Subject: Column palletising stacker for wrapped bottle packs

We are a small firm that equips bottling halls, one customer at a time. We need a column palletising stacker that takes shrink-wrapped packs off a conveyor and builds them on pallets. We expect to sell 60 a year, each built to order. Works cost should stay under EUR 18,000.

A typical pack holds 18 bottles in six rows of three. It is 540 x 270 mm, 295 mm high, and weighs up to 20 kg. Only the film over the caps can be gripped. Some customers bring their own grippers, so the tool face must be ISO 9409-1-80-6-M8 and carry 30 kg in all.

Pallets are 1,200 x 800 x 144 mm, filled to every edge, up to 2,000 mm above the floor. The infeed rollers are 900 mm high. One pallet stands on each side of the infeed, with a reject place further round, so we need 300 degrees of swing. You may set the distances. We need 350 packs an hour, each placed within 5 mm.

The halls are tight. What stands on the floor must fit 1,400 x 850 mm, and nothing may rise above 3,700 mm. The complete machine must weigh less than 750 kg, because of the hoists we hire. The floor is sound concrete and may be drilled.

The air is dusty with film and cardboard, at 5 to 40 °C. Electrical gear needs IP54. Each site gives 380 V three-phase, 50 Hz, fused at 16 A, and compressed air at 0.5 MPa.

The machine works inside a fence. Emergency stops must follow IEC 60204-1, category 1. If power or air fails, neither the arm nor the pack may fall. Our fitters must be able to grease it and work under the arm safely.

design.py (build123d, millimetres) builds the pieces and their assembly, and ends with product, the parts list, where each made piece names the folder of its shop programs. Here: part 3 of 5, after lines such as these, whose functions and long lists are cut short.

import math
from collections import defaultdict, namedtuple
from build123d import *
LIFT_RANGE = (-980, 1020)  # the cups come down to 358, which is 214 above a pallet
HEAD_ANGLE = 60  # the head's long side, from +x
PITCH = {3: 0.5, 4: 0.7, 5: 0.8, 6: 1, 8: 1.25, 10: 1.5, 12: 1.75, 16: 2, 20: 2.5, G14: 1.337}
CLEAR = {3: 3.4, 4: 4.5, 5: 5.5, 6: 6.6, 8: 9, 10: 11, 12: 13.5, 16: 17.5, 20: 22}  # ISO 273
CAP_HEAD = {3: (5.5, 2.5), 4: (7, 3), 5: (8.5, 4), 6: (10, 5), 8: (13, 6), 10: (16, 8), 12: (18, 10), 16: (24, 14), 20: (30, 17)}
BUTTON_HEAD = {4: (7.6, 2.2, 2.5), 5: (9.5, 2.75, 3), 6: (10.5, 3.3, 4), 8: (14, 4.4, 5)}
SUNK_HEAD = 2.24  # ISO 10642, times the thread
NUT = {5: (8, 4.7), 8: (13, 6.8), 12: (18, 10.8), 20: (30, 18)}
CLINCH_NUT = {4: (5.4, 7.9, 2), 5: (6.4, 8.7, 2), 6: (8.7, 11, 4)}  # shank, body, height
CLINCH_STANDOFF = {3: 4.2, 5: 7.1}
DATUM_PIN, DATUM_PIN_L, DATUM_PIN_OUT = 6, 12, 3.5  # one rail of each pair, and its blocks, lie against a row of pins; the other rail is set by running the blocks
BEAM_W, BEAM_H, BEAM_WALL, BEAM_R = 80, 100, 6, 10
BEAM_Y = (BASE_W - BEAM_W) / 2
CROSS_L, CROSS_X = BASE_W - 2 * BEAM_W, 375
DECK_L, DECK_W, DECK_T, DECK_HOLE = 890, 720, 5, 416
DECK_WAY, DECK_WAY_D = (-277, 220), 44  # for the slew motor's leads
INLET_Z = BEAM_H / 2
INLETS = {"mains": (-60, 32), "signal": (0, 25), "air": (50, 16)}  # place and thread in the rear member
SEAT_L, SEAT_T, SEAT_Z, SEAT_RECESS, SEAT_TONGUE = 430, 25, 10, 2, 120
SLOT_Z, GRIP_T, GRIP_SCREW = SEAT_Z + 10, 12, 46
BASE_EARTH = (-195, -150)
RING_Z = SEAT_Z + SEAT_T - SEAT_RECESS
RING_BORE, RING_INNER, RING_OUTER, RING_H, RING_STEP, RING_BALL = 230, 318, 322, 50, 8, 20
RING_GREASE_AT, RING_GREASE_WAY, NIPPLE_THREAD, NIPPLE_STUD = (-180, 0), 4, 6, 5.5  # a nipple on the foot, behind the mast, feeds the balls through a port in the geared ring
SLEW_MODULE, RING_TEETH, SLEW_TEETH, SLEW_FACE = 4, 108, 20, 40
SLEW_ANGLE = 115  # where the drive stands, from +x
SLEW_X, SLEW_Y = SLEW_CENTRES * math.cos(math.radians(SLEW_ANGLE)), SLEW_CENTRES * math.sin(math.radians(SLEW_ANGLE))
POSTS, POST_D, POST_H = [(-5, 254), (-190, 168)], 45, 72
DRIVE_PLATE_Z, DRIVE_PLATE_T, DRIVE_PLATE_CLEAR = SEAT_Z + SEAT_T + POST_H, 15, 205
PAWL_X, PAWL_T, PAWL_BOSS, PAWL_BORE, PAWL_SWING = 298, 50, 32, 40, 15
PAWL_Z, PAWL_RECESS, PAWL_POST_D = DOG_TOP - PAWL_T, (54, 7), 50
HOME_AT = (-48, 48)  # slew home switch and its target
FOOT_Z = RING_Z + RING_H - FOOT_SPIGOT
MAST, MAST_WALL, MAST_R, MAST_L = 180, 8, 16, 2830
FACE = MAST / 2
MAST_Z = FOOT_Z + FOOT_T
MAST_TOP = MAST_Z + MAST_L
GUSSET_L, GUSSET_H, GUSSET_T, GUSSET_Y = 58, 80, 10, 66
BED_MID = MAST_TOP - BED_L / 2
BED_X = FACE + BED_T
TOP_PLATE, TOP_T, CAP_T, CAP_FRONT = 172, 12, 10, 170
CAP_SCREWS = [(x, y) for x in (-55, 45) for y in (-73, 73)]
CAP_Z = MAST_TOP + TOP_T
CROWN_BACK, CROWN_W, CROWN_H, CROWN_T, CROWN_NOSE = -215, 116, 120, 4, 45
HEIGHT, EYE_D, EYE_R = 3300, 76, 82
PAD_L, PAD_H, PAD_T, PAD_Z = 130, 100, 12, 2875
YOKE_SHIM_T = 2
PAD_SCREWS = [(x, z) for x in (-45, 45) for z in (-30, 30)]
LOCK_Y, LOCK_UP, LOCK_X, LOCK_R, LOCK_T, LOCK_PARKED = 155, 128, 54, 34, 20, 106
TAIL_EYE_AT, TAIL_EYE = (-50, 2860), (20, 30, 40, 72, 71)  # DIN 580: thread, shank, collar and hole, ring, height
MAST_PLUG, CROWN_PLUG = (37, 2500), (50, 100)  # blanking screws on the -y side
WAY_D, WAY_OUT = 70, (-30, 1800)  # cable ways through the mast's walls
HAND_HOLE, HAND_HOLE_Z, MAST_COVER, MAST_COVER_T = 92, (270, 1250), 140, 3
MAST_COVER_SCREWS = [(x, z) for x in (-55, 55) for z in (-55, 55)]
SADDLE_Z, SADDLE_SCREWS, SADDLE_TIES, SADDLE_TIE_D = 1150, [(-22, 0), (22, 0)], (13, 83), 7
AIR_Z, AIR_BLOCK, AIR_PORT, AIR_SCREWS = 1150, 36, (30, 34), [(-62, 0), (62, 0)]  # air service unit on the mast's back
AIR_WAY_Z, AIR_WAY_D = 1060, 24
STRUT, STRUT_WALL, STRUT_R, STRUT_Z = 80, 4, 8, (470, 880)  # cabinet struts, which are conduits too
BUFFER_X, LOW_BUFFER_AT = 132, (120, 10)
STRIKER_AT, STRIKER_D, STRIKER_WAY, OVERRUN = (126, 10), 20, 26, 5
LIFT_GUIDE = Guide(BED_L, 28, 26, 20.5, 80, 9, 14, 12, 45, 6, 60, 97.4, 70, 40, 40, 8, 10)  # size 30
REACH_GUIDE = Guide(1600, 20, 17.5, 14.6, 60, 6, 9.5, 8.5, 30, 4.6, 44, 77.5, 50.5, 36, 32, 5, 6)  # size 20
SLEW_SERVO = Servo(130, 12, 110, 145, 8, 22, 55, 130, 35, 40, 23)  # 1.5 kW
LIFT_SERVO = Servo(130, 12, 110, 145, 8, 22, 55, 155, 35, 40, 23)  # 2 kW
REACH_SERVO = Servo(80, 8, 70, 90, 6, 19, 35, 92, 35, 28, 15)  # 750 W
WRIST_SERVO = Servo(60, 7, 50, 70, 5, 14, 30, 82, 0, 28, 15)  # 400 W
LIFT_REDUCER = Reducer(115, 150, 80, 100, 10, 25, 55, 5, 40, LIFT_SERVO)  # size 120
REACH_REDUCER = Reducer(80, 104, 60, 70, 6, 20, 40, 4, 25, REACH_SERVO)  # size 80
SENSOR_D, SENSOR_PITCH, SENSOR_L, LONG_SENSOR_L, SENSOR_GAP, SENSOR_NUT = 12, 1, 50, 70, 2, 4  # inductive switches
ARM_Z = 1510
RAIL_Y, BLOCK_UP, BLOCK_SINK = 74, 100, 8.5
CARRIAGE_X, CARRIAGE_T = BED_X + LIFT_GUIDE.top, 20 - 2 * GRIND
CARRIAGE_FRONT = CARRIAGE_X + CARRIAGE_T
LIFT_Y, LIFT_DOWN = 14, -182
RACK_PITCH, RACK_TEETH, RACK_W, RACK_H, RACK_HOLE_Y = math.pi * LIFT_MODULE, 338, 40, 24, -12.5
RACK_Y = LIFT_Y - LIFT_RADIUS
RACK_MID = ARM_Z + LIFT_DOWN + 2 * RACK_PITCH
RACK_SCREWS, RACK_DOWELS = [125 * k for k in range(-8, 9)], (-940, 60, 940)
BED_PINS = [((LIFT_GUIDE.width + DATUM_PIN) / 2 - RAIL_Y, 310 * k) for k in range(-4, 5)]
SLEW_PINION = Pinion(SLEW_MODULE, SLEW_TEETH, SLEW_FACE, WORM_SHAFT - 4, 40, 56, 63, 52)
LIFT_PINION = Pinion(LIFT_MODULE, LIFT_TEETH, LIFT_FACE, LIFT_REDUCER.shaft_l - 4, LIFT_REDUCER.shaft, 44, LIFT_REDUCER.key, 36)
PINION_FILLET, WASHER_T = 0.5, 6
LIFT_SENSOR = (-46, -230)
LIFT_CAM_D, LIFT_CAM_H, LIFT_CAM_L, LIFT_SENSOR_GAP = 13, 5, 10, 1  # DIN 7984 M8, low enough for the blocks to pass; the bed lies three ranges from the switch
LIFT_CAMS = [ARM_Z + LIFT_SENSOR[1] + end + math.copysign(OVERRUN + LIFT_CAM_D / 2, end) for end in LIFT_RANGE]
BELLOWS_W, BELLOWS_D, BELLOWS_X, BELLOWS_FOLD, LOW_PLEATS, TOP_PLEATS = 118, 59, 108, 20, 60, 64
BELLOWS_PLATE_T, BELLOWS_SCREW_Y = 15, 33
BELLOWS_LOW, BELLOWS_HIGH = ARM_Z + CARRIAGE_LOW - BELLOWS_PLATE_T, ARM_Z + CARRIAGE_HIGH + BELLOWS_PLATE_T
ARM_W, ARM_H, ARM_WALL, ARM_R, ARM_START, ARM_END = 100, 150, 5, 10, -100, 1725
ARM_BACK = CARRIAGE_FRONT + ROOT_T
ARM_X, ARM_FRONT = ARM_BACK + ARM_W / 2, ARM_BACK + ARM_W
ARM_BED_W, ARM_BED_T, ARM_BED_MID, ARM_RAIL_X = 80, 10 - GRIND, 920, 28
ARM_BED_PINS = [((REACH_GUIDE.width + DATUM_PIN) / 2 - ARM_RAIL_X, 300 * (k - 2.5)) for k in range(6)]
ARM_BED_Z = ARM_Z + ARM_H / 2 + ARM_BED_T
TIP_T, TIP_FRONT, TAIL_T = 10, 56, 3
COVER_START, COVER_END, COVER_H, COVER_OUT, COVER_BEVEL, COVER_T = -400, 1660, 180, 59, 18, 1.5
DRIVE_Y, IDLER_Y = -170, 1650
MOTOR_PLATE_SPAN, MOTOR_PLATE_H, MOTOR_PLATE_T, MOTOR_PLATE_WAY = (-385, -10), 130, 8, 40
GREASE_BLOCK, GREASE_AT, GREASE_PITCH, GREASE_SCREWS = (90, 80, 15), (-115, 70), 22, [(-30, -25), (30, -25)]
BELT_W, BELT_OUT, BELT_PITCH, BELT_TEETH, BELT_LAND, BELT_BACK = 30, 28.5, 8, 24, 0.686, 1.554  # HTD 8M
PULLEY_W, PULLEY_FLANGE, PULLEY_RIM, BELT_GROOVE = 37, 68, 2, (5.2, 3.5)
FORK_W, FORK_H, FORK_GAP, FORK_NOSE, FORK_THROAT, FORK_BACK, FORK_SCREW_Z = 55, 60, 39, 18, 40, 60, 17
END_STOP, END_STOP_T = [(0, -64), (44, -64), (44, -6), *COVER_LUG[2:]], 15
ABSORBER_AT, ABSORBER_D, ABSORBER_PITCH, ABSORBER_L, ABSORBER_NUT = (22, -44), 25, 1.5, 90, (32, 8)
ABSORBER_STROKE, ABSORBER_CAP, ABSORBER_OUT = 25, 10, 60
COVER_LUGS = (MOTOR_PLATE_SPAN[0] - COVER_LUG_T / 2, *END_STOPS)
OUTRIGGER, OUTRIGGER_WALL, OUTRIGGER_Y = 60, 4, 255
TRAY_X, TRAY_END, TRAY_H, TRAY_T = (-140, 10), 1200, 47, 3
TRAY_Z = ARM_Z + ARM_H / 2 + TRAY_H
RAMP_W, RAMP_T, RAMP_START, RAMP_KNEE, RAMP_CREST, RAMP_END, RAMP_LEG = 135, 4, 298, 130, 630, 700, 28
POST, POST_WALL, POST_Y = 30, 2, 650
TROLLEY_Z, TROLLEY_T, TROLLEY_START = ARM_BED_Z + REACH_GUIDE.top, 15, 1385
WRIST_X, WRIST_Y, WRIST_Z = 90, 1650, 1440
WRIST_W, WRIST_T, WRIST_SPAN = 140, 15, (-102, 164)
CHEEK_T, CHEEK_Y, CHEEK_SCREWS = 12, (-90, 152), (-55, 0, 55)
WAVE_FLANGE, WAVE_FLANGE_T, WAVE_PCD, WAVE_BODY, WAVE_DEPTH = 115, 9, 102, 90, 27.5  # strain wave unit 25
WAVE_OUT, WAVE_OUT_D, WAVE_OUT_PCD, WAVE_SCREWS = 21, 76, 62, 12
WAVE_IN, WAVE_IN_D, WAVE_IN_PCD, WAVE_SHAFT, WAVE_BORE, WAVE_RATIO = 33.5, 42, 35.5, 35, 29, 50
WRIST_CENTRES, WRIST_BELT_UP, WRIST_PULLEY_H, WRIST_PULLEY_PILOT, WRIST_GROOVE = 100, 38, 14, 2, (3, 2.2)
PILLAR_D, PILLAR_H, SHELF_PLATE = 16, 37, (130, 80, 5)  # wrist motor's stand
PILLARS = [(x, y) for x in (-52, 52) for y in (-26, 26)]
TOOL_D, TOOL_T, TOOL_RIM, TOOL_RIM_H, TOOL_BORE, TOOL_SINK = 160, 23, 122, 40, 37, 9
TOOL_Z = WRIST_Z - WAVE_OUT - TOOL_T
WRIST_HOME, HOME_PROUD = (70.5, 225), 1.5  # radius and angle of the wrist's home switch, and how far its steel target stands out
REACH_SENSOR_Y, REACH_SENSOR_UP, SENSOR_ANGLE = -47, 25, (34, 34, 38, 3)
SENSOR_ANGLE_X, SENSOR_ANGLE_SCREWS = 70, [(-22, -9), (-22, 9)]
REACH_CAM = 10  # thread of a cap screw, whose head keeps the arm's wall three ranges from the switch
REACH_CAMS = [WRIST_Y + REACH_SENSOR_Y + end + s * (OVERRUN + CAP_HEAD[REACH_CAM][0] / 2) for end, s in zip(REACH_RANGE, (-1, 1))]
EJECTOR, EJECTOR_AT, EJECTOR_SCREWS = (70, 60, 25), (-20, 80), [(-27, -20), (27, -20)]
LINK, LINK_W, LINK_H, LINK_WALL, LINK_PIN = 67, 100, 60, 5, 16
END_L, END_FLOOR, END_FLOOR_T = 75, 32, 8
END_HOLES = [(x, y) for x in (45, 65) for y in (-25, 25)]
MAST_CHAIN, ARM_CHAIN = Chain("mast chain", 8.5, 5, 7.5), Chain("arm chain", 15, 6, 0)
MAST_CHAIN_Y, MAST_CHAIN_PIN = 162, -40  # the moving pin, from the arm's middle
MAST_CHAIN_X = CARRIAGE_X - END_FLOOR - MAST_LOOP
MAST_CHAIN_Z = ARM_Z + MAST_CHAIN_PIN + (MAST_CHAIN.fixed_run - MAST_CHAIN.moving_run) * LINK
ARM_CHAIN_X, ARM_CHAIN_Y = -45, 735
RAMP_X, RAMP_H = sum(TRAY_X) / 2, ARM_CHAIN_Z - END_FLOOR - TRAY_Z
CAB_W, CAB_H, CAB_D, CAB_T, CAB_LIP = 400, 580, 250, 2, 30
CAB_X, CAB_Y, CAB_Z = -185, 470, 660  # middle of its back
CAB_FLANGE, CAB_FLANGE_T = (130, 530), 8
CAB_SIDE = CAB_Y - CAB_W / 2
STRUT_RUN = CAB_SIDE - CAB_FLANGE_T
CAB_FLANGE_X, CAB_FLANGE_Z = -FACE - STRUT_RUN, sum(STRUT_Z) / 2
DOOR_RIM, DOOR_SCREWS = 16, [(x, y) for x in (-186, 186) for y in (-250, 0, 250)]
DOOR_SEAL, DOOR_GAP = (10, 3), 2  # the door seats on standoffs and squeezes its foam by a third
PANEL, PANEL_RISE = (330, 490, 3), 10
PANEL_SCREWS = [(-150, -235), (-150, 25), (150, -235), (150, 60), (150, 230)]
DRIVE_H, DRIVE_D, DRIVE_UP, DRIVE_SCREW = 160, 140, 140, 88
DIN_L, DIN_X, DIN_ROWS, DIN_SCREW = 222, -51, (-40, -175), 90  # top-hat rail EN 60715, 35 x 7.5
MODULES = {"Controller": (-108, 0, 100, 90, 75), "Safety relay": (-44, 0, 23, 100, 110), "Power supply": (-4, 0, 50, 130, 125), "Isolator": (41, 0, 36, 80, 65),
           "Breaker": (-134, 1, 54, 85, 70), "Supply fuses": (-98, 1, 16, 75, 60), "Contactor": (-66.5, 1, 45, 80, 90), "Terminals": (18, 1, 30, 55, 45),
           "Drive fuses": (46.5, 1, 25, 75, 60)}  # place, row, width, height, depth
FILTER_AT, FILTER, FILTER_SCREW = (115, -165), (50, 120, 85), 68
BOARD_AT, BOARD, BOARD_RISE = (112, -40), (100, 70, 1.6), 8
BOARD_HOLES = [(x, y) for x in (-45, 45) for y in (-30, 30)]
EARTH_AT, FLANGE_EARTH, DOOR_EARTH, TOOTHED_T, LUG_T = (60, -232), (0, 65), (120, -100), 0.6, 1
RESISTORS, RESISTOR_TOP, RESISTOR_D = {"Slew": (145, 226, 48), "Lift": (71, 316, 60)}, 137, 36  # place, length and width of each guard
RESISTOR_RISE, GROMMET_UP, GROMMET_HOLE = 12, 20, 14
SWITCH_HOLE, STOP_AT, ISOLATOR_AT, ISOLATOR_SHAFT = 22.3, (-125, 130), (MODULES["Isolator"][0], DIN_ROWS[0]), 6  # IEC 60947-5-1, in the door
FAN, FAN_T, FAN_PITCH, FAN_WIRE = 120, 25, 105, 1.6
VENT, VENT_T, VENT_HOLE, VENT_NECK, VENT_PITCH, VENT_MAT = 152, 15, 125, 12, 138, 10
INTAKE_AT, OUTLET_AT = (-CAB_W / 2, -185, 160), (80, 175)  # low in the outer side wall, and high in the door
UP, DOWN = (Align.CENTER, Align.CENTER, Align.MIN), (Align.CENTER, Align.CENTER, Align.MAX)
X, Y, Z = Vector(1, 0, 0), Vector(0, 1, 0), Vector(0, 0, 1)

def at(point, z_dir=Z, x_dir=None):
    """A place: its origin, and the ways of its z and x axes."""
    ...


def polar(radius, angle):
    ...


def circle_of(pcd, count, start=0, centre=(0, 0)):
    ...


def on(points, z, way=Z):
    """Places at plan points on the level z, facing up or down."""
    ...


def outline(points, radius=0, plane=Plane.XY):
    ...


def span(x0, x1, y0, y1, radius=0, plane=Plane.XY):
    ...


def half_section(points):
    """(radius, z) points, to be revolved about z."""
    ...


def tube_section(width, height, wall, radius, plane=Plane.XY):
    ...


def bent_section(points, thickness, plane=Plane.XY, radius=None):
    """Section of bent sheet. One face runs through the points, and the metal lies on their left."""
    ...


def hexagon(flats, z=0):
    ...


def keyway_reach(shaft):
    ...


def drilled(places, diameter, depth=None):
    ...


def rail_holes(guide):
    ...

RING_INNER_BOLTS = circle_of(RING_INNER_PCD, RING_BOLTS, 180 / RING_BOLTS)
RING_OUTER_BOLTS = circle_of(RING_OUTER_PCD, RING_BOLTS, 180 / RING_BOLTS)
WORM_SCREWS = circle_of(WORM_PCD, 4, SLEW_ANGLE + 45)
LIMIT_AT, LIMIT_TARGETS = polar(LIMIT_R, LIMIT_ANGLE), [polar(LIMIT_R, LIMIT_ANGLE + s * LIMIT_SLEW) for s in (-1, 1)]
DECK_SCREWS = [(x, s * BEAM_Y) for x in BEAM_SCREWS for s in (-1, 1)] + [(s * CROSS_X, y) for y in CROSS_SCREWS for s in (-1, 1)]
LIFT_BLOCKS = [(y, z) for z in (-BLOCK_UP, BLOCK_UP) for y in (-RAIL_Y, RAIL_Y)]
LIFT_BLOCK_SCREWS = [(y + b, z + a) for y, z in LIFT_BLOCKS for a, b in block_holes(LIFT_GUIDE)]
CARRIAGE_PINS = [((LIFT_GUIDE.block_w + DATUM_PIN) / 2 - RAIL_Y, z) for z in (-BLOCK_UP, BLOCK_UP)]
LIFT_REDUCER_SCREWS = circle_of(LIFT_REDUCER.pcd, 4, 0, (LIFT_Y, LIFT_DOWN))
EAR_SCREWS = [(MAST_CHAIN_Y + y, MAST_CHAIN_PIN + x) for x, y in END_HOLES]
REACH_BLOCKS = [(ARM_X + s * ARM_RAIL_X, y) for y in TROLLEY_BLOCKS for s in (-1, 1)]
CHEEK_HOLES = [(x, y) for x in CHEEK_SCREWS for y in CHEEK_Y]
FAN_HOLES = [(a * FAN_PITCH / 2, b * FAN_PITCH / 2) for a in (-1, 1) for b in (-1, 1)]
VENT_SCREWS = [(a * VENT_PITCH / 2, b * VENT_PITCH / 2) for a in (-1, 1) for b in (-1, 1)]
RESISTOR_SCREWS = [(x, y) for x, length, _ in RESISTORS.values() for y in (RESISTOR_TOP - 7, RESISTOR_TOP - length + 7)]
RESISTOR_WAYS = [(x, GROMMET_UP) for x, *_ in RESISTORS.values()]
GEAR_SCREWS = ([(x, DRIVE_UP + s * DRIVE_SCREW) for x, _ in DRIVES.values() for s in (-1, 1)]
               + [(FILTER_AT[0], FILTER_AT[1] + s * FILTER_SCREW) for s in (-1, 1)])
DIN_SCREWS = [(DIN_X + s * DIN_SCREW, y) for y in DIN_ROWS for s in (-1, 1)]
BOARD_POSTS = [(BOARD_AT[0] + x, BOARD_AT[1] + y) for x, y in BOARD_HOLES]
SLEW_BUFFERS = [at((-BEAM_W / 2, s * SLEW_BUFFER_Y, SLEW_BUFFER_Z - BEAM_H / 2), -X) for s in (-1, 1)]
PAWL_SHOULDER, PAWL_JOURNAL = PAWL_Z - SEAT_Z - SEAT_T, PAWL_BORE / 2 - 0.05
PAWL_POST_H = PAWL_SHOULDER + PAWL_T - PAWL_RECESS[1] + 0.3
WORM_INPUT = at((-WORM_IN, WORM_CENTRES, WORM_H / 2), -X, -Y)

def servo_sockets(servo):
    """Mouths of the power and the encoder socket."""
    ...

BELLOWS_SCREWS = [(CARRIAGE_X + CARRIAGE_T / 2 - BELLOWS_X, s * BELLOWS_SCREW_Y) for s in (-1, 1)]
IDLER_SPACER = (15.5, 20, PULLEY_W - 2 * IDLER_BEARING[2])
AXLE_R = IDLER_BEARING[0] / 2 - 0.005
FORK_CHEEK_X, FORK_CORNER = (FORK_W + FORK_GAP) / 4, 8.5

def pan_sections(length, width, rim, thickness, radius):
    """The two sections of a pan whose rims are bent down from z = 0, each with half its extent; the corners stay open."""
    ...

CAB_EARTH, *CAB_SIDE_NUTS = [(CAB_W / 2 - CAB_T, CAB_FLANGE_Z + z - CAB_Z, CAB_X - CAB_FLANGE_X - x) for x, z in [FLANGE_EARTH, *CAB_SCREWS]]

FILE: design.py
INTAKE = at(INTAKE_AT, -X, Z)


def vent_opening(place):
    with Locations(place):
        Box(VENT_HOLE, VENT_HOLE, 4 * CAB_T, mode=Mode.SUBTRACT)
    drilled([place * p for p in on(VENT_SCREWS, 0)], CLINCH_NUT[4][0], 2 * CAB_T)


def make_cabinet_shell():
    half = CAB_W / 2
    with BuildPart() as shell:
        path = [(CAB_LIP - half, CAB_D), (-half, CAB_D), (-half, 0), (half, 0), (half, CAB_D), (half - CAB_LIP, CAB_D)]
        extrude(bent_section(path, CAB_T, Plane.XZ), CAB_H / 2 - CAB_T, both=True)
        drilled(on(DOOR_SCREWS, CAB_D) + on(PANEL_SCREWS, 0), CLINCH_STANDOFF[5], 2 * CAB_T)
        drilled(RESISTOR_SCREWS, CLINCH_NUT[4][0], 2 * CAB_T)
        drilled(RESISTOR_WAYS, GROMMET_HOLE, 2 * CAB_T)
        drilled([at(p, X) for p in CAB_SIDE_NUTS], CLINCH_NUT[6][0], 2 * CAB_T)
        drilled([at(CAB_EARTH, X)], CLEAR[5], 2 * CAB_T)
        drilled([at((half, z - CAB_Z, CAB_X - CAB_FLANGE_X + CAB_FLANGE_T / 2), X) for z in STRUT_Z], WAY_D + 10, 2 * CAB_T)
        vent_opening(INTAKE)
    return shell.part


def make_cabinet_end():
    """Roof and floor. Its lip completes the door's seat; the seam weld fills the reliefs beside it."""
    half = CAB_W / 2 - CAB_LIP
    with BuildPart() as end:
        with BuildSketch():
            add(span(-CAB_W / 2, CAB_W / 2, -CAB_D, 0, 2 * CAB_T))
            add(span(-half - CAB_T, half + CAB_T, -CAB_D, 3 * CAB_T - CAB_D), mode=Mode.SUBTRACT)
        extrude(amount=CAB_T)
        extrude(bent_section([(-CAB_D, CAB_LIP), (-CAB_D, 0), (0, 0)], CAB_T, Plane.YZ), half, both=True)
    return end.part


def make_cabinet_door():
    with BuildPart() as door:
        for section, half in pan_sections(CAB_W + 5 * CAB_T, CAB_H + 5 * CAB_T, DOOR_RIM, CAB_T, CAB_T):
            extrude(section, half, both=True)
        vent_opening(Pos(*OUTLET_AT))
        drilled([STOP_AT, ISOLATOR_AT], SWITCH_HOLE)
        drilled([*DOOR_SCREWS, DOOR_EARTH], CLEAR[5])
    return door.part


def make_door_seal():
    inside = (CAB_W - 2 * CAB_LIP + 2, CAB_H - 2 * CAB_LIP + 2)
    with BuildPart() as seal:
        extrude(tube_section(*(size + 2 * DOOR_SEAL[0] for size in inside), DOOR_SEAL[0], DOOR_SEAL[0] + 2), DOOR_SEAL[1])
    return seal.part


def make_vent_grille():
    """Louvred frame that holds a filter mat; y is up, and the fan is screwed to its neck."""
    with BuildPart() as grille:
        with BuildSketch():
            RectangleRounded(VENT, VENT, 6)
        extrude(amount=VENT_T)
        with BuildSketch():
            RectangleRounded(VENT_HOLE - 1, VENT_HOLE - 1, 2)
            Circle(FAN / 2 - 2, mode=Mode.SUBTRACT)
        extrude(amount=-VENT_NECK)
        Box(FAN, FAN, VENT_MAT, align=UP, mode=Mode.SUBTRACT)
        with Locations((0, 0, VENT_T)), GridLocations(1, 10, 1, 10):
            Box(FAN - 6, 6, 20, rotation=(35, 0, 0), mode=Mode.SUBTRACT)
        drilled(VENT_SCREWS, CLEAR[4])
        drilled(on(FAN_HOLES, -VENT_NECK), 4, VENT_NECK)
    return grille.part


def make_filter_mat():
    with BuildPart() as mat:
        Box(FAN, FAN, VENT_MAT, align=UP)
    return mat.part


def make_gear_panel():
    with BuildPart() as panel:
        with BuildSketch():
            RectangleRounded(*PANEL[:2], 5)
        extrude(amount=PANEL[2])
        drilled(PANEL_SCREWS, CLEAR[5])
        drilled([*GEAR_SCREWS, *DIN_SCREWS, EARTH_AT], CLINCH_NUT[5][0])
        drilled(BOARD_POSTS, CLINCH_STANDOFF[3])
        drilled(RESISTOR_WAYS, GROMMET_HOLE)
    return panel.part


def make_relay_board():
    with BuildPart() as board:
        Box(*BOARD, align=UP)
        drilled(BOARD_HOLES, 3.2)
    return board.part


DRIVE_PLUGS = {name: 67 - 19 * k for k, name in enumerate(("resistor", "encoder", "motor", "bus in", "bus out", "control", "brake", "mains"))}
PLUG_H = 10


def make_servo_drive(width):
    with BuildPart() as drive:
        Box(width, 2 * DRIVE_SCREW + 14, 3, align=UP)
        Box(width, DRIVE_H, DRIVE_D, align=UP)
        with Locations((0, 0, 6)), GridLocations(8, 1, width // 8 - 1, 1):  # heat sink
            Box(5, DRIVE_H, 30, align=UP, mode=Mode.SUBTRACT)
        with Locations(*[(0, y, DRIVE_D) for y in DRIVE_PLUGS.values()]):
            Box(20, 16, PLUG_H, align=UP)
        drilled([(0, -DRIVE_SCREW), (0, DRIVE_SCREW)], CLEAR[5])
    return drive.part


def make_din_rail():
    with BuildPart() as rail:
        extrude(bent_section([(-17.5, 6.5), (-13.5, 6.5), (-13.5, 0), (13.5, 0), (13.5, 6.5), (17.5, 6.5)], 1, Plane.YZ, 0.5), DIN_L / 2, both=True)
        drilled([(-DIN_SCREW, 0), (DIN_SCREW, 0)], CLEAR[5])
    return rail.part


def make_module(name):
    """A unit that clips on the top-hat rail, whose face is z = 0."""
    _, _, width, height, depth = MODULES[name]
    with BuildPart() as module:
        Box(width, height, depth - 15, align=UP)
        Box(width, height / 2, depth, align=UP)
        for s in (-1, 1):
            extrude(outline([(s * 17.55, 0), (s * 17.55, -1.05), (s * 16.7, -1.05), (s * 18, -4), (s * 19.5, -4), (s * 19.5, 0)], plane=Plane.YZ), width / 2, both=True)
        with Locations((0, 0, depth - 15)), GridLocations(8, height * 0.75, width // 8, 2):  # terminals
            Box(5, 5, 4, mode=Mode.SUBTRACT)
    return module.part


def make_isolator():
    """Its square shaft enters the coupling of the handle, which holds the door shut while the switch is on."""
    with BuildPart() as switch:
        add(make_module("Isolator"))
        Box(ISOLATOR_SHAFT, ISOLATOR_SHAFT, CAB_D - PANEL_RISE - PANEL[2] - 20, align=UP)
    return switch.part


def make_mains_filter():
    with BuildPart() as can:
        Box(FILTER[0], 2 * FILTER_SCREW + 14, 3, align=UP)
        Box(*FILTER, align=UP)
        with Locations((0, -45, FILTER[2]), (0, 45, FILTER[2])):
            Box(36, 16, PLUG_H, align=UP)
        drilled([(0, -FILTER_SCREW), (0, FILTER_SCREW)], CLEAR[5])
    return can.part


def make_air_regulator():
    """From -x on: lockable shut-off and dump valve, filter-regulator, pressure switch; y is up."""
    with BuildPart() as regulator:
        Box(2 * AIR_SCREWS[1][0] + 14, 30, 3, align=UP)
        Box(3 * AIR_BLOCK, 40, 48, align=UP)
        Cylinder(15, 54, align=UP)  # gauge
        with Locations(at((0, 0, 28), Y)):  # knob, bowl and drain
            Cylinder(14, 55, align=UP)
            Cylinder(17, 68, align=DOWN)
            Cylinder(4, 80, align=DOWN)
        with Locations(at((-AIR_BLOCK, 0, 28), Y)):  # the valve's handle
            Cylinder(13, 30, align=UP)
            Box(8, 32, 44, align=UP)
        with Locations(*[at((s * AIR_BLOCK, 0, AIR_PORT[1]), -Y) for s in (-1, 1)]):
            Cylinder(7, AIR_PORT[0], align=UP)
        drilled(AIR_SCREWS, CLEAR[5])
    return regulator.part


def make_resistor(length, width):
    """The element stands free on two posts inside a slotted guard, and its leads leave through the base."""
    guard = length - 28
    with BuildPart() as resistor:
        Box(width, guard, RESISTOR_D, align=UP)
        Box(width - 6, length, 2, align=UP)
        with Locations((0, 0, 2)):
            Box(width - 2, guard - 2, RESISTOR_D - 3, align=UP, mode=Mode.SUBTRACT)
        with Locations((0, 0, 8)), GridLocations(width / 2 + 6, 12, 2, guard // 12 - 1):
            Box(width / 2, 4, RESISTOR_D, align=UP, mode=Mode.SUBTRACT)
        with GridLocations(1, guard - 50, 1, 2):
            Cylinder(4, RESISTOR_RISE, align=UP)
        with Locations((0, 0, RESISTOR_RISE)):
            Box(width - 2 * RESISTOR_RISE, guard - 2 * RESISTOR_RISE, RESISTOR_D - 2 * RESISTOR_RISE, align=UP)
        drilled([(0, RESISTOR_TOP - length / 2 - GROMMET_UP)], GROMMET_HOLE + 6, 3)
        drilled([(0, s * (length / 2 - 7)) for s in (-1, 1)], CLEAR[4])
    return resistor.part


def make_earth_lug():
    with BuildPart() as lug:
        extrude(span(-18, 5, -5, 5, 4), LUG_T)
        Hole(2.65)
    return lug.part


def make_grommet(hole, wall):
    r = hole / 2
    with BuildPart() as grommet:
        revolve(half_section([(r - 2, -2), (r + 2, -2), (r + 2, 0), (r, 0), (r, wall), (r + 0.8, wall), (r - 0.5, wall + 2), (r - 2, wall + 2)]), Axis.Z)
    return grommet.part


def make_fan():
    with BuildPart() as fan:
        with BuildSketch():
            RectangleRounded(FAN, FAN, 6)
            Circle(FAN / 2 - 2, mode=Mode.SUBTRACT)
            Circle(21)
        extrude(amount=FAN_T)
        with PolarLocations(0, 2, 0, 180):
            Box(FAN - 1, 6, 3, align=UP)
        with Locations((0, 0, 14)), PolarLocations(36, 7):
            Box(36, 24, 1.5, rotation=(40, 0, 0))
        drilled(FAN_HOLES, 4.3)
    return fan.part


def make_fan_guard():
    """Rings of round wire, drawn flat"""
    with BuildPart() as guard:
        with BuildSketch():
            for radius in range(57, 5, -7):
                Circle(radius)
                Circle(radius - FAN_WIRE, mode=Mode.SUBTRACT)
            for angle in (-45, 45):
                Rectangle(FAN_PITCH * math.sqrt(2), 2 * FAN_WIRE, rotation=angle)
            with Locations(*FAN_HOLES):
                Circle(4.5)
        extrude(amount=FAN_WIRE)
        drilled(FAN_HOLES, CLEAR[4])
    return guard.part


def make_stop_button():
    with BuildPart() as button:
        revolve(half_section([(0, -13), (11, -13), (11, 0), (14.75, 0), (14.75, 11), (9, 11), (9, 20), (20, 26), (20, 35), (14, 39), (0, 39)]), Axis.Z)
    return button.part


def make_isolator_handle():
    with BuildPart() as handle:
        Cylinder(11, 13, align=DOWN)
        extrude(span(-32, 32, -32, 32, 5), 6)
        Cylinder(19, 14, align=UP)
        extrude(span(-5, 5, -22, 22, 4), 32)
    return handle.part


def make_switch_body(width, depth):
    with BuildPart() as body:
        Cylinder(14.5, 12, align=UP)
        extrude(span(-width / 2, width / 2, -width / 2, width / 2, 3, Plane.XY.offset(12)), depth - 12)
        Hole(11, 12)
    return body.part


def make_door_coupling():
    with BuildPart() as coupling:
        add(make_switch_body(30, 30))
        with Locations((0, 0, 30)):
            CounterSinkHole(0.75 * ISOLATOR_SHAFT, 10, counter_sink_angle=90)
    return coupling.part


# ================================================================ standard fasteners
def make_cap_screw(thread, length):
    head, key = CAP_HEAD[thread]
    with BuildPart() as screw:
        Cylinder(head / 2, thread, align=UP)
        Cylinder(thread / 2, length, align=DOWN)
        extrude(hexagon(key, thread), -0.55 * thread, mode=Mode.SUBTRACT)
    return screw.part


def make_low_head_screw():
    with BuildPart() as screw:
        Cylinder(LIFT_CAM_D / 2, LIFT_CAM_H, align=UP)
        Cylinder(4, LIFT_CAM_L, align=DOWN)
        extrude(hexagon(5, LIFT_CAM_H), -3.8, mode=Mode.SUBTRACT)
    return screw.part


def make_button_screw(thread, length):
    head, high, key = BUTTON_HEAD[thread]
    with BuildPart() as screw:
        revolve(half_section([(0, -length), (thread / 2, -length), (thread / 2, 0), (head / 2, 0), (head * 0.47, high * 0.4), (key * 0.65, high), (0, high)]), Axis.Z)
        extrude(hexagon(key, high), -0.6 * high, mode=Mode.SUBTRACT)
    return screw.part


def make_sunk_screw(thread, length):
    head = SUNK_HEAD * thread / 2
    with BuildPart() as screw:
        revolve(half_section([(0, -length), (thread / 2, -length), (thread / 2, thread / 2 - head), (head, 0), (0, 0)]), Axis.Z)
        extrude(hexagon(BUTTON_HEAD[thread][2]), -0.4 * thread, mode=Mode.SUBTRACT)
    return screw.part


def make_hex_bolt(thread, length):
    with BuildPart() as bolt:
        extrude(hexagon(1.5 * thread), 0.625 * thread)
        Cylinder(thread / 2, length, align=DOWN)
    return bolt.part


def make_set_screw(thread, length):
    with BuildPart() as screw:
        Cylinder(thread / 2, length, align=DOWN)
        extrude(hexagon(thread / 2), -thread / 2, mode=Mode.SUBTRACT)
    return screw.part


def make_nut(thread, flats, height):
    with BuildPart() as nut:
        extrude(hexagon(flats), height)
        Hole(thread / 2)
    return nut.part


def make_dowel(diameter, length):
    with BuildPart() as dowel:
        Cylinder(diameter / 2, length, align=UP)
        chamfer(dowel.edges().filter_by(GeomType.CIRCLE), diameter / 10)
    return dowel.part


def make_clinch_nut(thread):
    shank, body, height = CLINCH_NUT[thread]
    with BuildPart() as nut:
        Cylinder(body / 2, height, align=UP)
        Cylinder(shank / 2, 0.9, align=DOWN)
        Hole(thread / 2)
    return nut.part


# ================================================================ chains and cables in motion
def chain_bends(chain, travel=0):
    """The angle at each pin from the fixed end on, when the moving end has gone that far toward the loop."""
    radius = LINK / 2 / math.sin(math.pi / 2 / chain.bend)

    def path(s, loop):
        turn = min(max((s - loop) / radius, 0), math.pi)
        return complex(min(s, loop) + radius * math.sin(turn) - max(s - loop - math.pi * radius, 0), radius - radius * math.cos(turn))

    loop = chain.fixed_run * LINK + travel / 2
    for _ in range(8):
        s, pins = 0, [0j]
        for _ in range(round(sum(chain[1:]))):
            for _ in range(8):
                s += LINK - abs(path(s, loop) - pins[-1])
            pins.append(path(s, loop))
        loop += ((chain.fixed_run - chain.moving_run) * LINK + travel - pins[-1].real) / 2
    headings = [math.degrees(math.atan2(abs((b - a).imag), (b - a).real)) for a, b in zip(pins, pins[1:])]
    return [b - a for a, b in zip([0, *headings], [*headings, 180])]


def run(body, corners, radius, across=None, lane=(0, 0)):
    """A cable's points along straights and round corners. lane is its place in a bundle, across the first straight."""
    points = [Vector(c) for c in corners]
    ways = [(b - a).normalized() for a, b in zip(points, points[1:])]
    room = [(b - a).length / (1 if k in (0, len(ways) - 1) else 2) for k, (a, b) in enumerate(zip(points, points[1:]))]
    shift = across * lane[0] + ways[0].cross(across) * lane[1] if across else Vector()
    marks = [(points[0] + shift, ways[0])]
    for k, (a, b) in enumerate(zip(ways, ways[1:])):
        angle = a.get_angle(b)
        if angle < 1:
            continue
        axis, slope = a.cross(b).normalized(), math.tan(math.radians(angle / 2))
        leg = min(radius * slope, room[k], room[k + 1])
        spoke = a.cross(axis) * (leg / slope)
        for part in (0, 0.5, 1) if angle > 50 else (0, 1):
            turn = Axis((0, 0, 0), axis), angle * part
            marks.append((points[k + 1] - a * leg - spoke + (spoke + shift).rotate(*turn), a.rotate(*turn)))
        shift = shift.rotate(Axis((0, 0, 0), axis), angle)
    marks.append((points[-1] + shift, ways[-1]))
    kept = [m for m, after in zip(marks, marks[1:]) if (m[0] - after[0]).length > 2] + marks[-1:]
    return [[body, [round(v, 2) for v in p], [round(v, 4) for v in w]] for p, w in kept]


def backward(through):
    return [[body, point, [-v for v in way]] for body, point, way in through[::-1]]


def spot(place, *point):
    return (place * Pos(*point)).position


def way_of(place, way=Z):
    return spot(place, *way) - place.position


def thread(diameter, start, end, male=False, pitch=None):
    return {"male": male, "d": diameter, "pitch": pitch or PITCH[diameter], "from": list(start), "to": list(end)}


def tapped(diameter, places, depth):
    return [thread(diameter, p.position, spot(p, 0, 0, -depth)) for p in places]


# ================================================================ assembly
if __name__ == "__main__":
    places, bodies, joins = defaultdict(list), defaultdict(list, base=[]), []

    def copy(piece, place, body):
        places[piece].append(place)
        bodies[body].append(f"{piece}-{len(places[piece])}")
        return bodies[body][-1]

    def placed(piece, shape):
        return [place * shape for place in places[piece]]

    class Bench:
        """Steps of the order of assembly, for the machine or for a group that is built aside."""

        def __init__(self, name, body):
            self.name, self.body, self.steps = name, body, []

        def step(self, names, way, travel=300):
            self.steps.append({"put": names, "from": [round(v, 4) for v in way], "travel": travel} if self.steps else {"put": names})
            return names

        def put(self, piece, where, way=Z, travel=300, body=None, **joined):
            names = [copy(piece, p, body or self.body) for p in (where if isinstance(where, list) else [where])]
            joins.extend([name, other, how] for name in names for how, others in joined.items() for other in others)
            return self.step(names, way, travel)

        def unit(self, parts, way, travel=300):
            return self.step([copy(*part) for part in parts], way, travel)

        def screw(self, piece, frame, points, z=0, way=Z, body=None):
            self.put(piece, [frame * p for p in on(points, z, way)], way_of(frame, way), int(piece.split("x")[-1]) + 15, body)

        def take(self, group, way=None, travel=300, path=None):
            route = {"path": [list(move) for move in path]} if path else {"from": list(way), "travel": travel}
            self.steps += [{"group": group.name, "steps": group.steps}, {"put": ["@" + group.name], **route}]

        def thread_in(self, names):
            self.steps.append({"put": names, "in_place": "threaded"})

    plugs = {}

    def fit_servo(bench, axis, servo, frame, screw):
        parts = [(f"{axis} motor {part}", frame, bench.body) for part in ("case", "encoder", *["brake"] * bool(servo.brake))]
        bench.unit(parts + [(f"{axis} motor rotor", frame, f"{axis.lower()} rotor")], way_of(frame))
        bench.screw(screw, frame, circle_of(servo.pcd, 4, 45), servo.ear)
        sockets = [frame * socket for socket in servo_sockets(servo)]
        bench.put(f"Motor plug M{servo.plug}", sockets, way_of(frame, X), 40)
        plugs[axis, "motor"], plugs[axis, "encoder"] = (spot(socket, 1.6 * servo.plug, 0, servo.plug / 2) for socket in sockets)

    def fit_reducer(bench, axis, unit, frame, shaft, body):
        """Returns the place of its motor."""
        motor = frame * Pos(0, 0, unit.length)
        bench.unit([(f"{axis} reducer housing", frame, bench.body), (f"{axis} reducer output", shaft, body), (f"{axis} reducer input", motor, f"{axis.lower()} rotor")], way_of(frame))
        return motor

    def fit_pinion(bench, axis, shaft, size, key, washer):
        body, end = f"{axis.lower()} pinion", -5 - size.length
        bench.put(key, shaft * Pos(0, 0, size.key / 2 - size.length), way_of(shaft, X), 8, body)
        bench.put(f"{axis} pinion", shaft * Pos(0, 0, -5), way_of(shaft, -Z), 150, body)
        bench.put(washer, shaft * at((0, 0, end), -Z), way_of(shaft, -Z), 50, body)
        bench.screw("Sunk screw M8x20", shaft, [(0, 0)], end - WASHER_T, -Z, body)

    def fit_vent(bench, place):
        bench.unit([("Vent grille", place, "mast"), ("Filter mat", place, "mast")], way_of(place), 80)

    def fit_earth(bench, place, screw=None):
        """A ring terminal on a toothed washer, which cuts through the coat. Returns the end of its lead."""
        bench.put("Toothed washer", place, way_of(place), 30)
        bench.put("Earth lug", place * Pos(0, 0, TOOTHED_T), way_of(place), 30)
        if screw:
            bench.screw(screw, place, [(0, 0)], TOOTHED_T + LUG_T)
        else:
            bench.put("Nut M5", place * Pos(0, 0, TOOTHED_T + LUG_T), way_of(place), 30)
        return spot(place, -14, 0, TOOTHED_T + LUG_T)

    links = {}

    def fit_chain(chain, start, fixed_body, moving_body):
        """Returns the place of its moving end."""
        names, place, links[chain] = [copy("Chain fixed end", start, fixed_body)], start, []
        for k, bend in enumerate(chain_bends(chain)[1:]):
            links[chain].append(place)
            names.append(copy("Chain outer link" if k % 2 else "Chain inner link", place, f"{chain.name} {k + 1}"))
            place = place * Pos(LINK, 0, 0) * Rot(0, bend, 0)
        machine.thread_in(names + [copy("Chain moving end", place, moving_body)])
        return place

    # Screws, studs and nuts are set with medium threadlocker, except those of the earth. Socket screws are of class 10.9. Dowels are m6 in H7, with retaining compound.
    # ---- base: a MIG-welded frame, the slewing ring and the deck
    world, machine = Location(), Bench("machine", "base")
    beams = ["Side beam-1", "Side beam-2"]
    machine.put("Side beam", Pos(0, -BEAM_Y, BEAM_H / 2))
    machine.put("Front member", Pos(CROSS_X, 0, BEAM_H / 2), Y, weld=beams)
    machine.put("Rear member", Pos(-CROSS_X, 0, BEAM_H / 2), Y, weld=beams)
    machine.put("Side beam", Pos(0, BEAM_Y, BEAM_H / 2), Y)
    seat = Bench("bearing seat", "base")
    seat.put("Bearing seat", Pos(0, 0, SEAT_Z), weld=[*beams, "Front member-1"])
    seat.put("Drive post", on(POSTS, SEAT_Z + SEAT_T), weld=["Bearing seat-1"])
    seat.put("Pawl post", Pos(PAWL_X, 0, SEAT_Z + SEAT_T), weld=["Bearing seat-1"])
    machine.take(seat, Z)
    inlets = {name: at((-CROSS_X - BEAM_W / 2, y, INLET_Z), -X) for name, (y, _) in INLETS.items()}
    for piece, name in (("Mains inlet", "mains"), ("Pendant inlet", "signal"), ("Air inlet", "air")):
        machine.put(piece, inlets[name], -X)
    machine.put("Inlet grommet", [inlet * Pos(0, 0, -BEAM_W) for inlet in inlets.values()], X, 30, snap=["Rear member-1"])
    grip = at((-SEAT_L / 2, 0, SLOT_Z), -X)
    machine.put("Cable clamp", grip)
    machine.screw("Cap screw M6x20", grip, [(-GRIP_SCREW, 0), (GRIP_SCREW, 0)], GRIP_T)
    base_earth = fit_earth(machine, Pos(*BASE_EARTH, SEAT_Z + SEAT_T), "Button screw M5x8")
    machine.put("Slew buffer", [Pos(CROSS_X, 0, BEAM_H / 2) * place for place in SLEW_BUFFERS], -X, 20)
    machine.screw("Cap screw M12x20", world, [HOME_AT, *LIMIT_TARGETS], RING_Z)  # targets of the home switch and the limit switch
    ring = Pos(0, 0, RING_Z)
    machine.unit([("Slewing inner ring", ring, "base"), ("Slewing gear ring", ring, "mast")], Z)
    machine.screw("Cap screw M16x45", ring, RING_INNER_BOLTS, RING_H - RING_STEP - 17)
    pawl = Pos(PAWL_X, 0, PAWL_Z)
    machine.put("Stop pawl", pawl, body="stop pawl")
    machine.put("Slew washer", pawl * Pos(0, 0, PAWL_POST_H - PAWL_SHOULDER))
    machine.screw("Sunk screw M8x20", pawl, [(0, 0)], PAWL_POST_H - PAWL_SHOULDER + WASHER_T)
    machine.put("Drive deck", Pos(0, 0, BEAM_H))
    machine.put("Deck hatch", Pos(0, 0, BEAM_H))
    machine.put("Deck grommet", on([DECK_WAY], BEAM_H + DECK_T, -Z), Z, 30, snap=["Drive deck-1"])

    # ---- mast: welded, then given its rails, rack and blocks while it lies
    mast, tube = Bench("mast", "mast"), ["Mast tube-1"]
    mast.put("Mast foot", Pos(0, 0, FOOT_Z))
    mast.put("Mast tube", Pos(0, 0, MAST_Z), weld=["Mast foot-1"])
    for side in range(4):
        turn = Rot(0, 0, 90 * side)
        mast.put("Gusset", [turn * at((FACE, s * GUSSET_Y, MAST_Z), -Y) for s in (-1, 1)], way_of(turn, X), weld=["Mast foot-1", *tube])
    bed = at((BED_X, 0, 0), X)
    mast.put("Rail bed", at((FACE, 0, BED_MID), X), X, weld=tube)
    mast.put("Mast top", Pos(0, 0, MAST_TOP), weld=tube)
    lock = at((LOCK_X, LOCK_Y, ARM_Z + LOCK_UP + LIFT_RANGE[1]), X)
    mast.put("Lock lug", lock, Y, weld=tube)
    mast.put("Chain anchor", at((MAST_CHAIN_X + END_FLOOR, MAST_CHAIN_Y, MAST_CHAIN_Z), X), Y, weld=tube)
    struts = mast.put("Cabinet strut", [Pos(-FACE - STRUT_RUN / 2, STRUT_RUN / 2, z) * Rot(0, 0, 135) for z in STRUT_Z], -X, weld=tube)
    flange = at((CAB_FLANGE_X, CAB_SIDE, CAB_FLANGE_Z), -Y)
    mast.put("Cabinet flange", flange, Y, weld=struts)
    mast.put("Mast grommet", at((WAY_OUT[0], FACE, WAY_OUT[1]), -Y), Y, 30, snap=tube)
    mast.put("Mast grommet", [at((MAST_WALL - FACE, 0, z), -X) for z in STRUT_Z], X, 30, snap=tube)
    mast.put("Mast grommet", [flange * Pos(-CAB_FLANGE_T / 2, z - CAB_FLANGE_Z) for z in STRUT_Z], Y, 30, snap=["Cabinet flange-1"])
    mast.put("Foot grommet", Pos(0, 0, FOOT_Z), -Z, 50, snap=["Mast foot-1"])
    rack = at((BED_X, RACK_Y, RACK_MID), X, -Z)
    mast.put("Rack", rack, X)
    mast.screw("Cap screw M6x40", rack, [(x, RACK_HOLE_Y) for x in RACK_SCREWS], RACK_W - 10)
    mast.put("Dowel 6x45", [rack * Pos(x, RACK_HOLE_Y, -10) for x in RACK_DOWELS], X, 80, press=["Rack-1"])
    mast.put("Dowel 6x12", [bed * Pos(0, BED_MID) * p for p in on(BED_PINS, DATUM_PIN_OUT, -Z)], X, 60, press=["Rail bed-1"])
    rails = [at((BED_X, s * RAIL_Y, BED_MID), X, Z) for s in (-1, 1)]
    for rail in rails:
        mast.put("Lift rail", rail, X)
        mast.screw("Cap screw M8x25", rail, [(x, 0) for x in rail_holes(LIFT_GUIDE)], LIFT_GUIDE.high - LIFT_GUIDE.sink)
    mast.screw("Low head screw M8x10", bed, [(LIFT_SENSOR[0], z) for z in LIFT_CAMS])  # cams of the lift's limit switch
    for pair in (LIFT_BLOCKS[:2], LIFT_BLOCKS[2:]):
        mast.put("Lift block", [at((BED_X, y, ARM_Z + z), X, Z) for y, z in pair], Z, 1700, "arm")
    slew_sensors = on([HOME_AT, LIMIT_AT], RING_Z + 12 + SENSOR_GAP, -Z)
    mast.put("Long proximity switch", slew_sensors, Z, 80)  # through the lower hand hole
    mast.put("Switch nut", on([HOME_AT, LIMIT_AT], MAST_Z), Z, 40)
    saddle, hand_holes = at((0, FACE - MAST_WALL, SADDLE_Z), -Y), [at((0, FACE, z), Y) for z in HAND_HOLE_Z]
    mast.steps.append({"put": [copy("Cable saddle", saddle, "mast")], "path": [[0, 0, HAND_HOLE_Z[1] - SADDLE_Z], [0, 300, 0]]})
    mast.screw("Cap screw M8x30", saddle, SADDLE_SCREWS, -MAST_WALL, -Z)
    air_unit = at((-FACE, 0, AIR_Z), -X, -Y)
    mast.put("Air grommet", [at((-FACE, s * AIR_BLOCK, AIR_WAY_Z), X) for s in (-1, 1)], -X, 30, snap=tube)
    mast.put("Air regulator", air_unit, -X)
    mast.screw("Button screw M5x10", air_unit, AIR_SCREWS, 3)
    eye, eye_place = Bench("tail eye", "mast"), at((-FACE, *TAIL_EYE_AT), -X)
    eye.put("Eye bolt", eye_place * Pos(0, 0, NUT[20][1]))
    eye.put("Nut M20", eye_place, X, 50)
    mast.take(eye, -X)
    mast.put("Button screw M8x10", at((MAST_PLUG[0], -FACE, MAST_PLUG[1]), -Y), -Y, 30)
    mast.put("Nut M20", lock * Rot(180, 0, 0), -X)
    mast.screw("Cap screw M20x130", lock, [(0, 0)], -LOCK_PARKED, -Z)  # parked; wound in, it passes through the carriage plate and holds it at the top
    crown = Bench("crown", "mast")
    crown.put("Mast cap", Pos(0, 0, CAP_Z))
    crown.put("Crown", Pos(0, 0, CAP_Z + CAP_T), weld=["Mast cap-1"])
    crown.steps.append({"put": [copy("Top buffer", at((BUFFER_X, 0, CAP_Z + CAP_T + CROWN_H - CROWN_T), -Z), "mast")], "path": [[0, 0, -22], [300, 0, 0]]})
    crown.put("Nut M12", Pos(BUFFER_X, 0, CAP_Z + CAP_T + CROWN_H))
    crown.put("Button screw M8x10", at((CROWN_PLUG[0], -CROWN_W / 2, CAP_Z + CAP_T + CROWN_PLUG[1]), -Y), -Y, 30)
    mast.take(crown, Z)
    mast.screw("Cap screw M10x25", world, CAP_SCREWS, CAP_Z + CAP_T)
    yoke, pads = Bench("yoke", "mast"), [at((0, s * FACE, PAD_Z), Y * s) for s in (-1, 1)]
    yoke.put("Lifting yoke", at((0, 0, HEIGHT - EYE_R), X))
    yoke.put("Yoke pad", [pad * Pos(0, 0, YOKE_SHIM_T) for pad in pads], -Z, weld=["Lifting yoke-1"])
    mast.take(yoke, Z)
    for pad in pads:
        mast.put("Yoke shim", pad, -X)
        mast.screw("Cap screw M8x25", pad, PAD_SCREWS, YOKE_SHIM_T + PAD_T)
    machine.take(mast, Z)
    machine.body = "mast"
    machine.steps.append({"put": [copy("Low buffer", Pos(*LOW_BUFFER_AT, MAST_Z), "mast")], "path": [[0, 0, 16], [300, 0, 0]]})
    for bolt in RING_OUTER_BOLTS:
        machine.screw("Hex bolt M16x45", world, [bolt], MAST_Z)
    machine.put("Grease nipple", Pos(*RING_GREASE_AT, MAST_Z), Z, 30)
    machine.steps.append({"put": [copy("Deck", Pos(0, 0, BEAM_H), "base")], "path": [[0, 0, GUSSET_H + 10], [0, -DECK_W, 0]]})  # it closes over the dog
    for screw in DECK_SCREWS:
        machine.screw("Sunk screw M5x12", world, [screw], BEAM_H + DECK_T, body="base")
    for hole in hand_holes:  # once the leads from the base are tied to the saddle
        machine.put("Mast cover", hole, Y)
        machine.screw("Button screw M5x10", hole, MAST_COVER_SCREWS, MAST_COVER_T)

    # ---- slew drive: it stands on the base and turns the geared ring
    drive, gearbox = Bench("slew drive", "base"), Pos(SLEW_X, SLEW_Y, DRIVE_PLATE_Z + DRIVE_PLATE_T)
    slew_shaft = gearbox * Rot(0, 0, SLEW_ANGLE * (1 + RING_TEETH / SLEW_TEETH) + 180 / SLEW_TEETH)
    drive.put("Slew drive plate", Pos(0, 0, DRIVE_PLATE_Z))
    drive.unit([("Slew gearbox housing", gearbox, "base"), ("Slew gearbox output", slew_shaft, "slew pinion"), ("Slew gearbox worm", gearbox * WORM_INPUT, "slew rotor")], Z)
    drive.screw("Cap screw M8x20", gearbox, WORM_SCREWS, 9 - DRIVE_PLATE_T, -Z)
    fit_pinion(drive, "Slew", slew_shaft, SLEW_PINION, "Slew key", "Slew washer")
    fit_servo(drive, "Slew", SLEW_SERVO, gearbox * WORM_INPUT, "Cap screw M8x25")
    machine.take(drive, Z, 110)
    for post in POSTS:  # the play in these holes sets the backlash
        machine.screw("Hex bolt M16x45", world, [post], DRIVE_PLATE_Z + DRIVE_PLATE_T, body="base")

    # ---- carriage and lift drive
    carriage, plate = Bench("carriage", "arm"), at((CARRIAGE_X, 0, ARM_Z), X)
    lift_drive = plate * Pos(LIFT_Y, LIFT_DOWN, CARRIAGE_T)
    lift_shaft = lift_drive * Rot(0, 0, 180)
    carriage.put("Carriage plate", plate)
    carriage.put("Dowel 6x12", [plate * p for p in on(CARRIAGE_PINS, -DATUM_PIN_OUT)], -X, 40, press=["Carriage plate-1"])
    lift_motor = fit_reducer(carriage, "Lift", LIFT_REDUCER, lift_drive * Rot(0, 0, 225), lift_shaft, "lift pinion")
    carriage.screw("Cap screw M10x25", plate, LIFT_REDUCER_SCREWS, 11, -Z)
    fit_pinion(carriage, "Lift", lift_shaft, LIFT_PINION, "Pinion key", "End washer")
    fit_servo(carriage, "Lift", LIFT_SERVO, lift_motor, "Cap screw M8x25")
    lift_sensor = plate * at((*LIFT_SENSOR, LIFT_CAM_H + LIFT_SENSOR_GAP - LIFT_GUIDE.top), -Z)
    carriage.put("Lift proximity switch", lift_sensor, X, 80)
    carriage.put("Switch nut", plate * Pos(*LIFT_SENSOR, CARRIAGE_T), X, 40)
    for z, face, way, rod in ((BELLOWS_LOW, BELLOWS_LOW, -Z, "Low striker"), (BELLOWS_HIGH - BELLOWS_PLATE_T, BELLOWS_HIGH, Z, "Top striker")):
        carriage.put("Bellows plate", Pos(BELLOWS_X, 0, z), way)
        carriage.screw("Sunk screw M8x30", Pos(BELLOWS_X, 0, 0), BELLOWS_SCREWS, face, way)
        carriage.put(rod, at((*STRIKER_AT, face), way), way)
    machine.take(carriage, X)
    machine.body = "arm"
    machine.screw("Cap screw M8x20", plate, LIFT_BLOCK_SCREWS, CARRIAGE_T - BLOCK_SINK)
    machine.put("Low bellows", Pos(BELLOWS_X, 0, MAST_Z), X, glue=["Mast foot-1", "Bellows plate-1"])
    machine.put("Top bellows", Pos(BELLOWS_X, 0, BELLOWS_HIGH), X, glue=["Mast cap-1", "Bellows plate-2"])
    mast_chain_start = at((MAST_CHAIN_X, MAST_CHAIN_Y, MAST_CHAIN_Z), -X, -Z)
    mast_chain_end = fit_chain(MAST_CHAIN, mast_chain_start, "mast", "arm")
    machine.screw("Button screw M6x16", mast_chain_start, [(-x, y) for x, y in END_HOLES], END_FLOOR_T - END_FLOOR, body="mast")
    machine.screw("Cap screw M6x20", plate, EAR_SCREWS, CARRIAGE_T - 7)

    # ---- arm: a weldment with its rails and belt drive
    arm, tube = Bench("arm", "arm"), ["Arm tube-1"]
    root = at((CARRIAGE_FRONT, 0, ARM_Z), X)
    arm.put("Arm tube", Pos(ARM_X, 0, ARM_Z))
    arm.put("Tail plate", at((ARM_X, ARM_START, ARM_Z), -Y), -Y, weld=tube)
    arm.put("Root plate", root, -X, weld=tube)
    arm.put("Arm bed", Pos(ARM_X, ARM_BED_MID, ARM_Z + ARM_H / 2), weld=tube)
    tip = at((ARM_FRONT, ARM_END, ARM_Z), Y)
    arm.put("Tip plate", tip, Y, weld=tube)
    reach_plate = at((ARM_FRONT, DRIVE_Y, ARM_Z), X)
    arm.put("Reach motor plate", reach_plate, X, weld=tube)
    lugs = [at((ARM_FRONT, y, ARM_Z - ARM_H / 2 + COVER_H - 2 * COVER_T), -Y) for y in COVER_LUGS]
    arm.put("Cover lug", lugs[0], -Y, weld=["Reach motor plate-1"])
    arm.put("End stop", lugs[1:], X, weld=tube)
    arm.put("Outrigger", Pos(TRAY_X[0], OUTRIGGER_Y, ARM_Z + (ARM_H - OUTRIGGER) / 2), -X, weld=tube)
    arm.put("Chain tray", Pos(RAMP_X, OUTRIGGER_Y - OUTRIGGER / 2, TRAY_Z), weld=["Outrigger-1"])
    arm.put("Ramp post", Pos(RAMP_X - RAMP_W / 2 + POST / 2 + 4, POST_Y, TRAY_Z), weld=["Chain tray-1"])
    bracket = Bench("chain ramp", "arm")
    bracket.put("Chain ramp", Pos(RAMP_X, RAMP_START, TRAY_Z), weld=["Chain tray-1", "Ramp post-1"])
    bracket.put("Clinch nut M6", on([(ARM_CHAIN_X + y, ARM_CHAIN_Y - x) for x, y in END_HOLES], TRAY_Z + RAMP_H - RAMP_T, -Z), -Z, 20, press=["Chain ramp-1"])
    arm.take(bracket, Z)
    for stop, way in zip(lugs[1:], (Y, -Y)):  # each stops the loaded trolley from full speed at 2 g
        middle = at(spot(stop, *ABSORBER_AT), way)
        arm.put("Shock absorber", middle * Pos(0, 0, ABSORBER_OUT), way, 150)
        arm.put("Absorber nut", middle * Pos(0, 0, END_STOP_T / 2), way, 100)
    arm.put("Dowel 6x12", [Pos(ARM_X, ARM_BED_MID, ARM_BED_Z) * p for p in on(ARM_BED_PINS, DATUM_PIN_OUT, -Z)], Z, 40, press=["Arm bed-1"])
    for s in (-1, 1):
        rail = at((ARM_X + s * ARM_RAIL_X, ARM_BED_MID, ARM_BED_Z), Z, Y)
        arm.put("Reach rail", rail)
        arm.screw("Cap screw M5x16", rail, [(x, 0) for x in rail_holes(REACH_GUIDE)], REACH_GUIDE.high - REACH_GUIDE.sink)
    for pair, nipple in ((REACH_BLOCKS[:2], -Y), (REACH_BLOCKS[2:], Y)):  # the grease nipples look out from the trolley's two ends
        arm.put("Reach block", [at((x, y, ARM_BED_Z), Z, nipple) for x, y in pair], Y, 400, "trolley")
    arm.put("Cap screw M10x25", [at((ARM_BACK, y, WRIST_Z + WRIST_T + REACH_SENSOR_UP), -X) for y in REACH_CAMS], -X, 40)  # cams of the reach's limit switch; they bear no load
    reach_drive = at((ARM_FRONT, DRIVE_Y, ARM_Z), -X, -Z)
    reach_shaft = reach_drive * Rot(0, 0, 180)
    reach_motor = fit_reducer(arm, "Reach", REACH_REDUCER, reach_drive, reach_shaft, "reach pulley")
    arm.screw("Sunk screw M6x20", reach_plate, circle_of(REACH_REDUCER.pcd, 4, 45), MOTOR_PLATE_T)
    fit_servo(arm, "Reach", REACH_SERVO, reach_motor, "Cap screw M6x20")
    grease = reach_plate * Pos(*GREASE_AT, -GREASE_BLOCK[2])
    arm.put("Grease block", grease, -X)
    arm.screw("Cap screw M4x20", grease, GREASE_SCREWS, 0, -Z)
    arm.put("Pulley key", reach_shaft * Pos(0, 0, 4 + REACH_REDUCER.key / 2 - REACH_REDUCER.shaft_l), Z, 100, "reach pulley")
    arm.put("Drive pulley", reach_shaft * Pos(0, 0, -BELT_OUT), X, 100, "reach pulley")
    arm.screw("Set screw M4x10", reach_shaft * at((0, 0, -BELT_OUT), X), [(0, 0)], keyway_reach(REACH_REDUCER.shaft) + 9.7, body="reach pulley")
    wheel, idler = Bench("idler wheel", "reach idler"), at((ARM_FRONT + BELT_OUT, IDLER_Y, ARM_Z), X)
    wheel.put("Idler", idler)
    for s in (-1, 1):
        bearing = idler * at((0, 0, s * IDLER_SPACER[2] / 2), Z * s)
        outer, _ = wheel.unit([("Idler bearing outer ring", bearing, "reach idler"), ("Idler bearing inner ring", bearing, "arm")], X * s, 50)
        joins.append([outer, "Idler-1", "press"])
        if s < 0:
            wheel.put("Idler spacer", idler * Pos(0, 0, -IDLER_SPACER[2] / 2), X, 50, "arm")
    fork, fork_place = Bench("idler fork", "arm"), Pos(idler.position)
    fork.put("Idler fork", fork_place)
    fork.take(wheel, -Y, 100)
    fork.put("Shim ring", [idler * at((0, 0, s * PULLEY_W / 2), Z * s) for s in (-1, 1)], -Y, 60)
    fork.put("Idler axle", idler, X, 80)
    fork.screw("Set screw M4x10", fork_place * at((FORK_CHEEK_X, 0, 0), -Y), [(0, 0)], AXLE_R + 10)
    arm.take(fork, X)
    tension = [(BELT_OUT, s * FORK_SCREW_Z) for s in (-1, 1)]
    arm.put("Nut M8", [tip * p for p in on(tension, 0, -Z)], X, 60)
    arm.screw("Hex bolt M8x40", tip, tension, TIP_T)  # they draw the fork out and tighten the belt
    arm.thread_in([copy("Reach belt", at((ARM_FRONT + BELT_OUT, (DRIVE_Y + IDLER_Y) / 2, ARM_Z), X), "arm")])

    # ---- trolley and wrist
    trolley, wrist = Bench("trolley", "trolley"), Pos(WRIST_X, WRIST_Y, WRIST_Z)
    tool = Pos(WRIST_X, WRIST_Y, TOOL_Z) * Rot(0, 0, HEAD_ANGLE)
    trolley.put("Wrist plate", wrist)
    trolley.unit([("Wrist reducer housing", wrist, "trolley"), ("Wrist reducer output", wrist * Rot(0, 0, HEAD_ANGLE), "head"), ("Wrist reducer input", wrist, "wrist input")], -Z)
    trolley.screw("Cap screw M4x20", wrist, circle_of(WAVE_PCD, WAVE_SCREWS), -WAVE_FLANGE_T, -Z)
    pulley = wrist * Pos(0, 0, WAVE_IN - WRIST_PULLEY_PILOT)
    trolley.put("Wrist pulley", pulley, body="wrist input")
    trolley.screw("Cap screw M3x16", pulley, circle_of(WAVE_IN_PCD, 6), WRIST_PULLEY_H, body="wrist input")
    stand = wrist * Pos(0, WRIST_CENTRES, WRIST_T)
    trolley.put("Motor pillar", [stand * p for p in on(PILLARS, 0)])
    motor, wrist_motor = Bench("wrist motor", "trolley"), stand * Pos(0, 0, PILLAR_H + SHELF_PLATE[2]) * Rot(0, 0, 180)
    motor.put("Wrist motor plate", stand * Pos(0, 0, PILLAR_H))
    fit_servo(motor, "Wrist", WRIST_SERVO, wrist_motor, "Cap screw M5x12")
    pulley = wrist * Pos(0, WRIST_CENTRES, WRIST_BELT_UP) * Rot(0, 0, 180)
    motor.put("Motor pulley", pulley, -Z, 60, "wrist rotor")
    motor.screw("Set screw M4x10", pulley * at((0, 0, 10.5), Y), [(0, 0)], WRIST_SERVO.shaft / 2 + 9.99, body="wrist rotor")
    trolley.take(motor, Z)
    trolley.thread_in([copy("Wrist belt", wrist * Pos(0, WRIST_CENTRES / 2, WRIST_BELT_UP) * Rot(0, 0, 90), "trolley")])
    trolley.screw("Cap screw M6x55", stand, PILLARS, PILLAR_H + SHELF_PLATE[2])
    angle = wrist * Pos(SENSOR_ANGLE_X, REACH_SENSOR_Y, WRIST_T)
    trolley.put("Sensor angle", angle)
    trolley.screw("Button screw M4x10", angle, SENSOR_ANGLE_SCREWS, SENSOR_ANGLE[3])
    reach_sensor = at((ARM_BACK - REACH_CAM - SENSOR_GAP, angle.position.Y, angle.position.Z + REACH_SENSOR_UP), X)
    trolley.put("Proximity switch", reach_sensor, X, 80)
    trolley.put("Switch nut", angle * at((-SENSOR_ANGLE[3], 0, REACH_SENSOR_UP), -X), -X, 40)
    trolley.put("Switch nut", angle * at((0, 0, REACH_SENSOR_UP), X), X, 40)
    wrist_sensor = wrist * at((*polar(*WRIST_HOME), TOOL_Z + TOOL_RIM_H + HOME_PROUD + SENSOR_GAP - WRIST_Z), -Z)
    trolley.put("Proximity switch", wrist_sensor, Z, 80)
    trolley.put("Switch nut", wrist * Pos(*polar(*WRIST_HOME), WRIST_T), Z, 80)
    cheeks = [wrist * at((0, y, WRIST_T), Y, -X) for y in CHEEK_Y]
    cheek, ejector = Bench("ejector cheek", "trolley"), cheeks[0] * Pos(*EJECTOR_AT, CHEEK_T / 2)
    cheek.put("Trolley cheek", cheeks[0])
    cheek.put("Vacuum ejector", ejector, Y)
    cheek.screw("Cap screw M4x35", ejector, EJECTOR_SCREWS, EJECTOR[2])
    trolley.take(cheek, Z)
    trolley.put("Trolley cheek", cheeks[1])
    trolley.screw("Cap screw M6x30", wrist, CHEEK_HOLES, 0, -Z)
    deck = Pos(WRIST_X, WRIST_Y, TROLLEY_Z)
    pinned = Bench("trolley plate", "trolley")
    pinned.put("Trolley plate", deck)
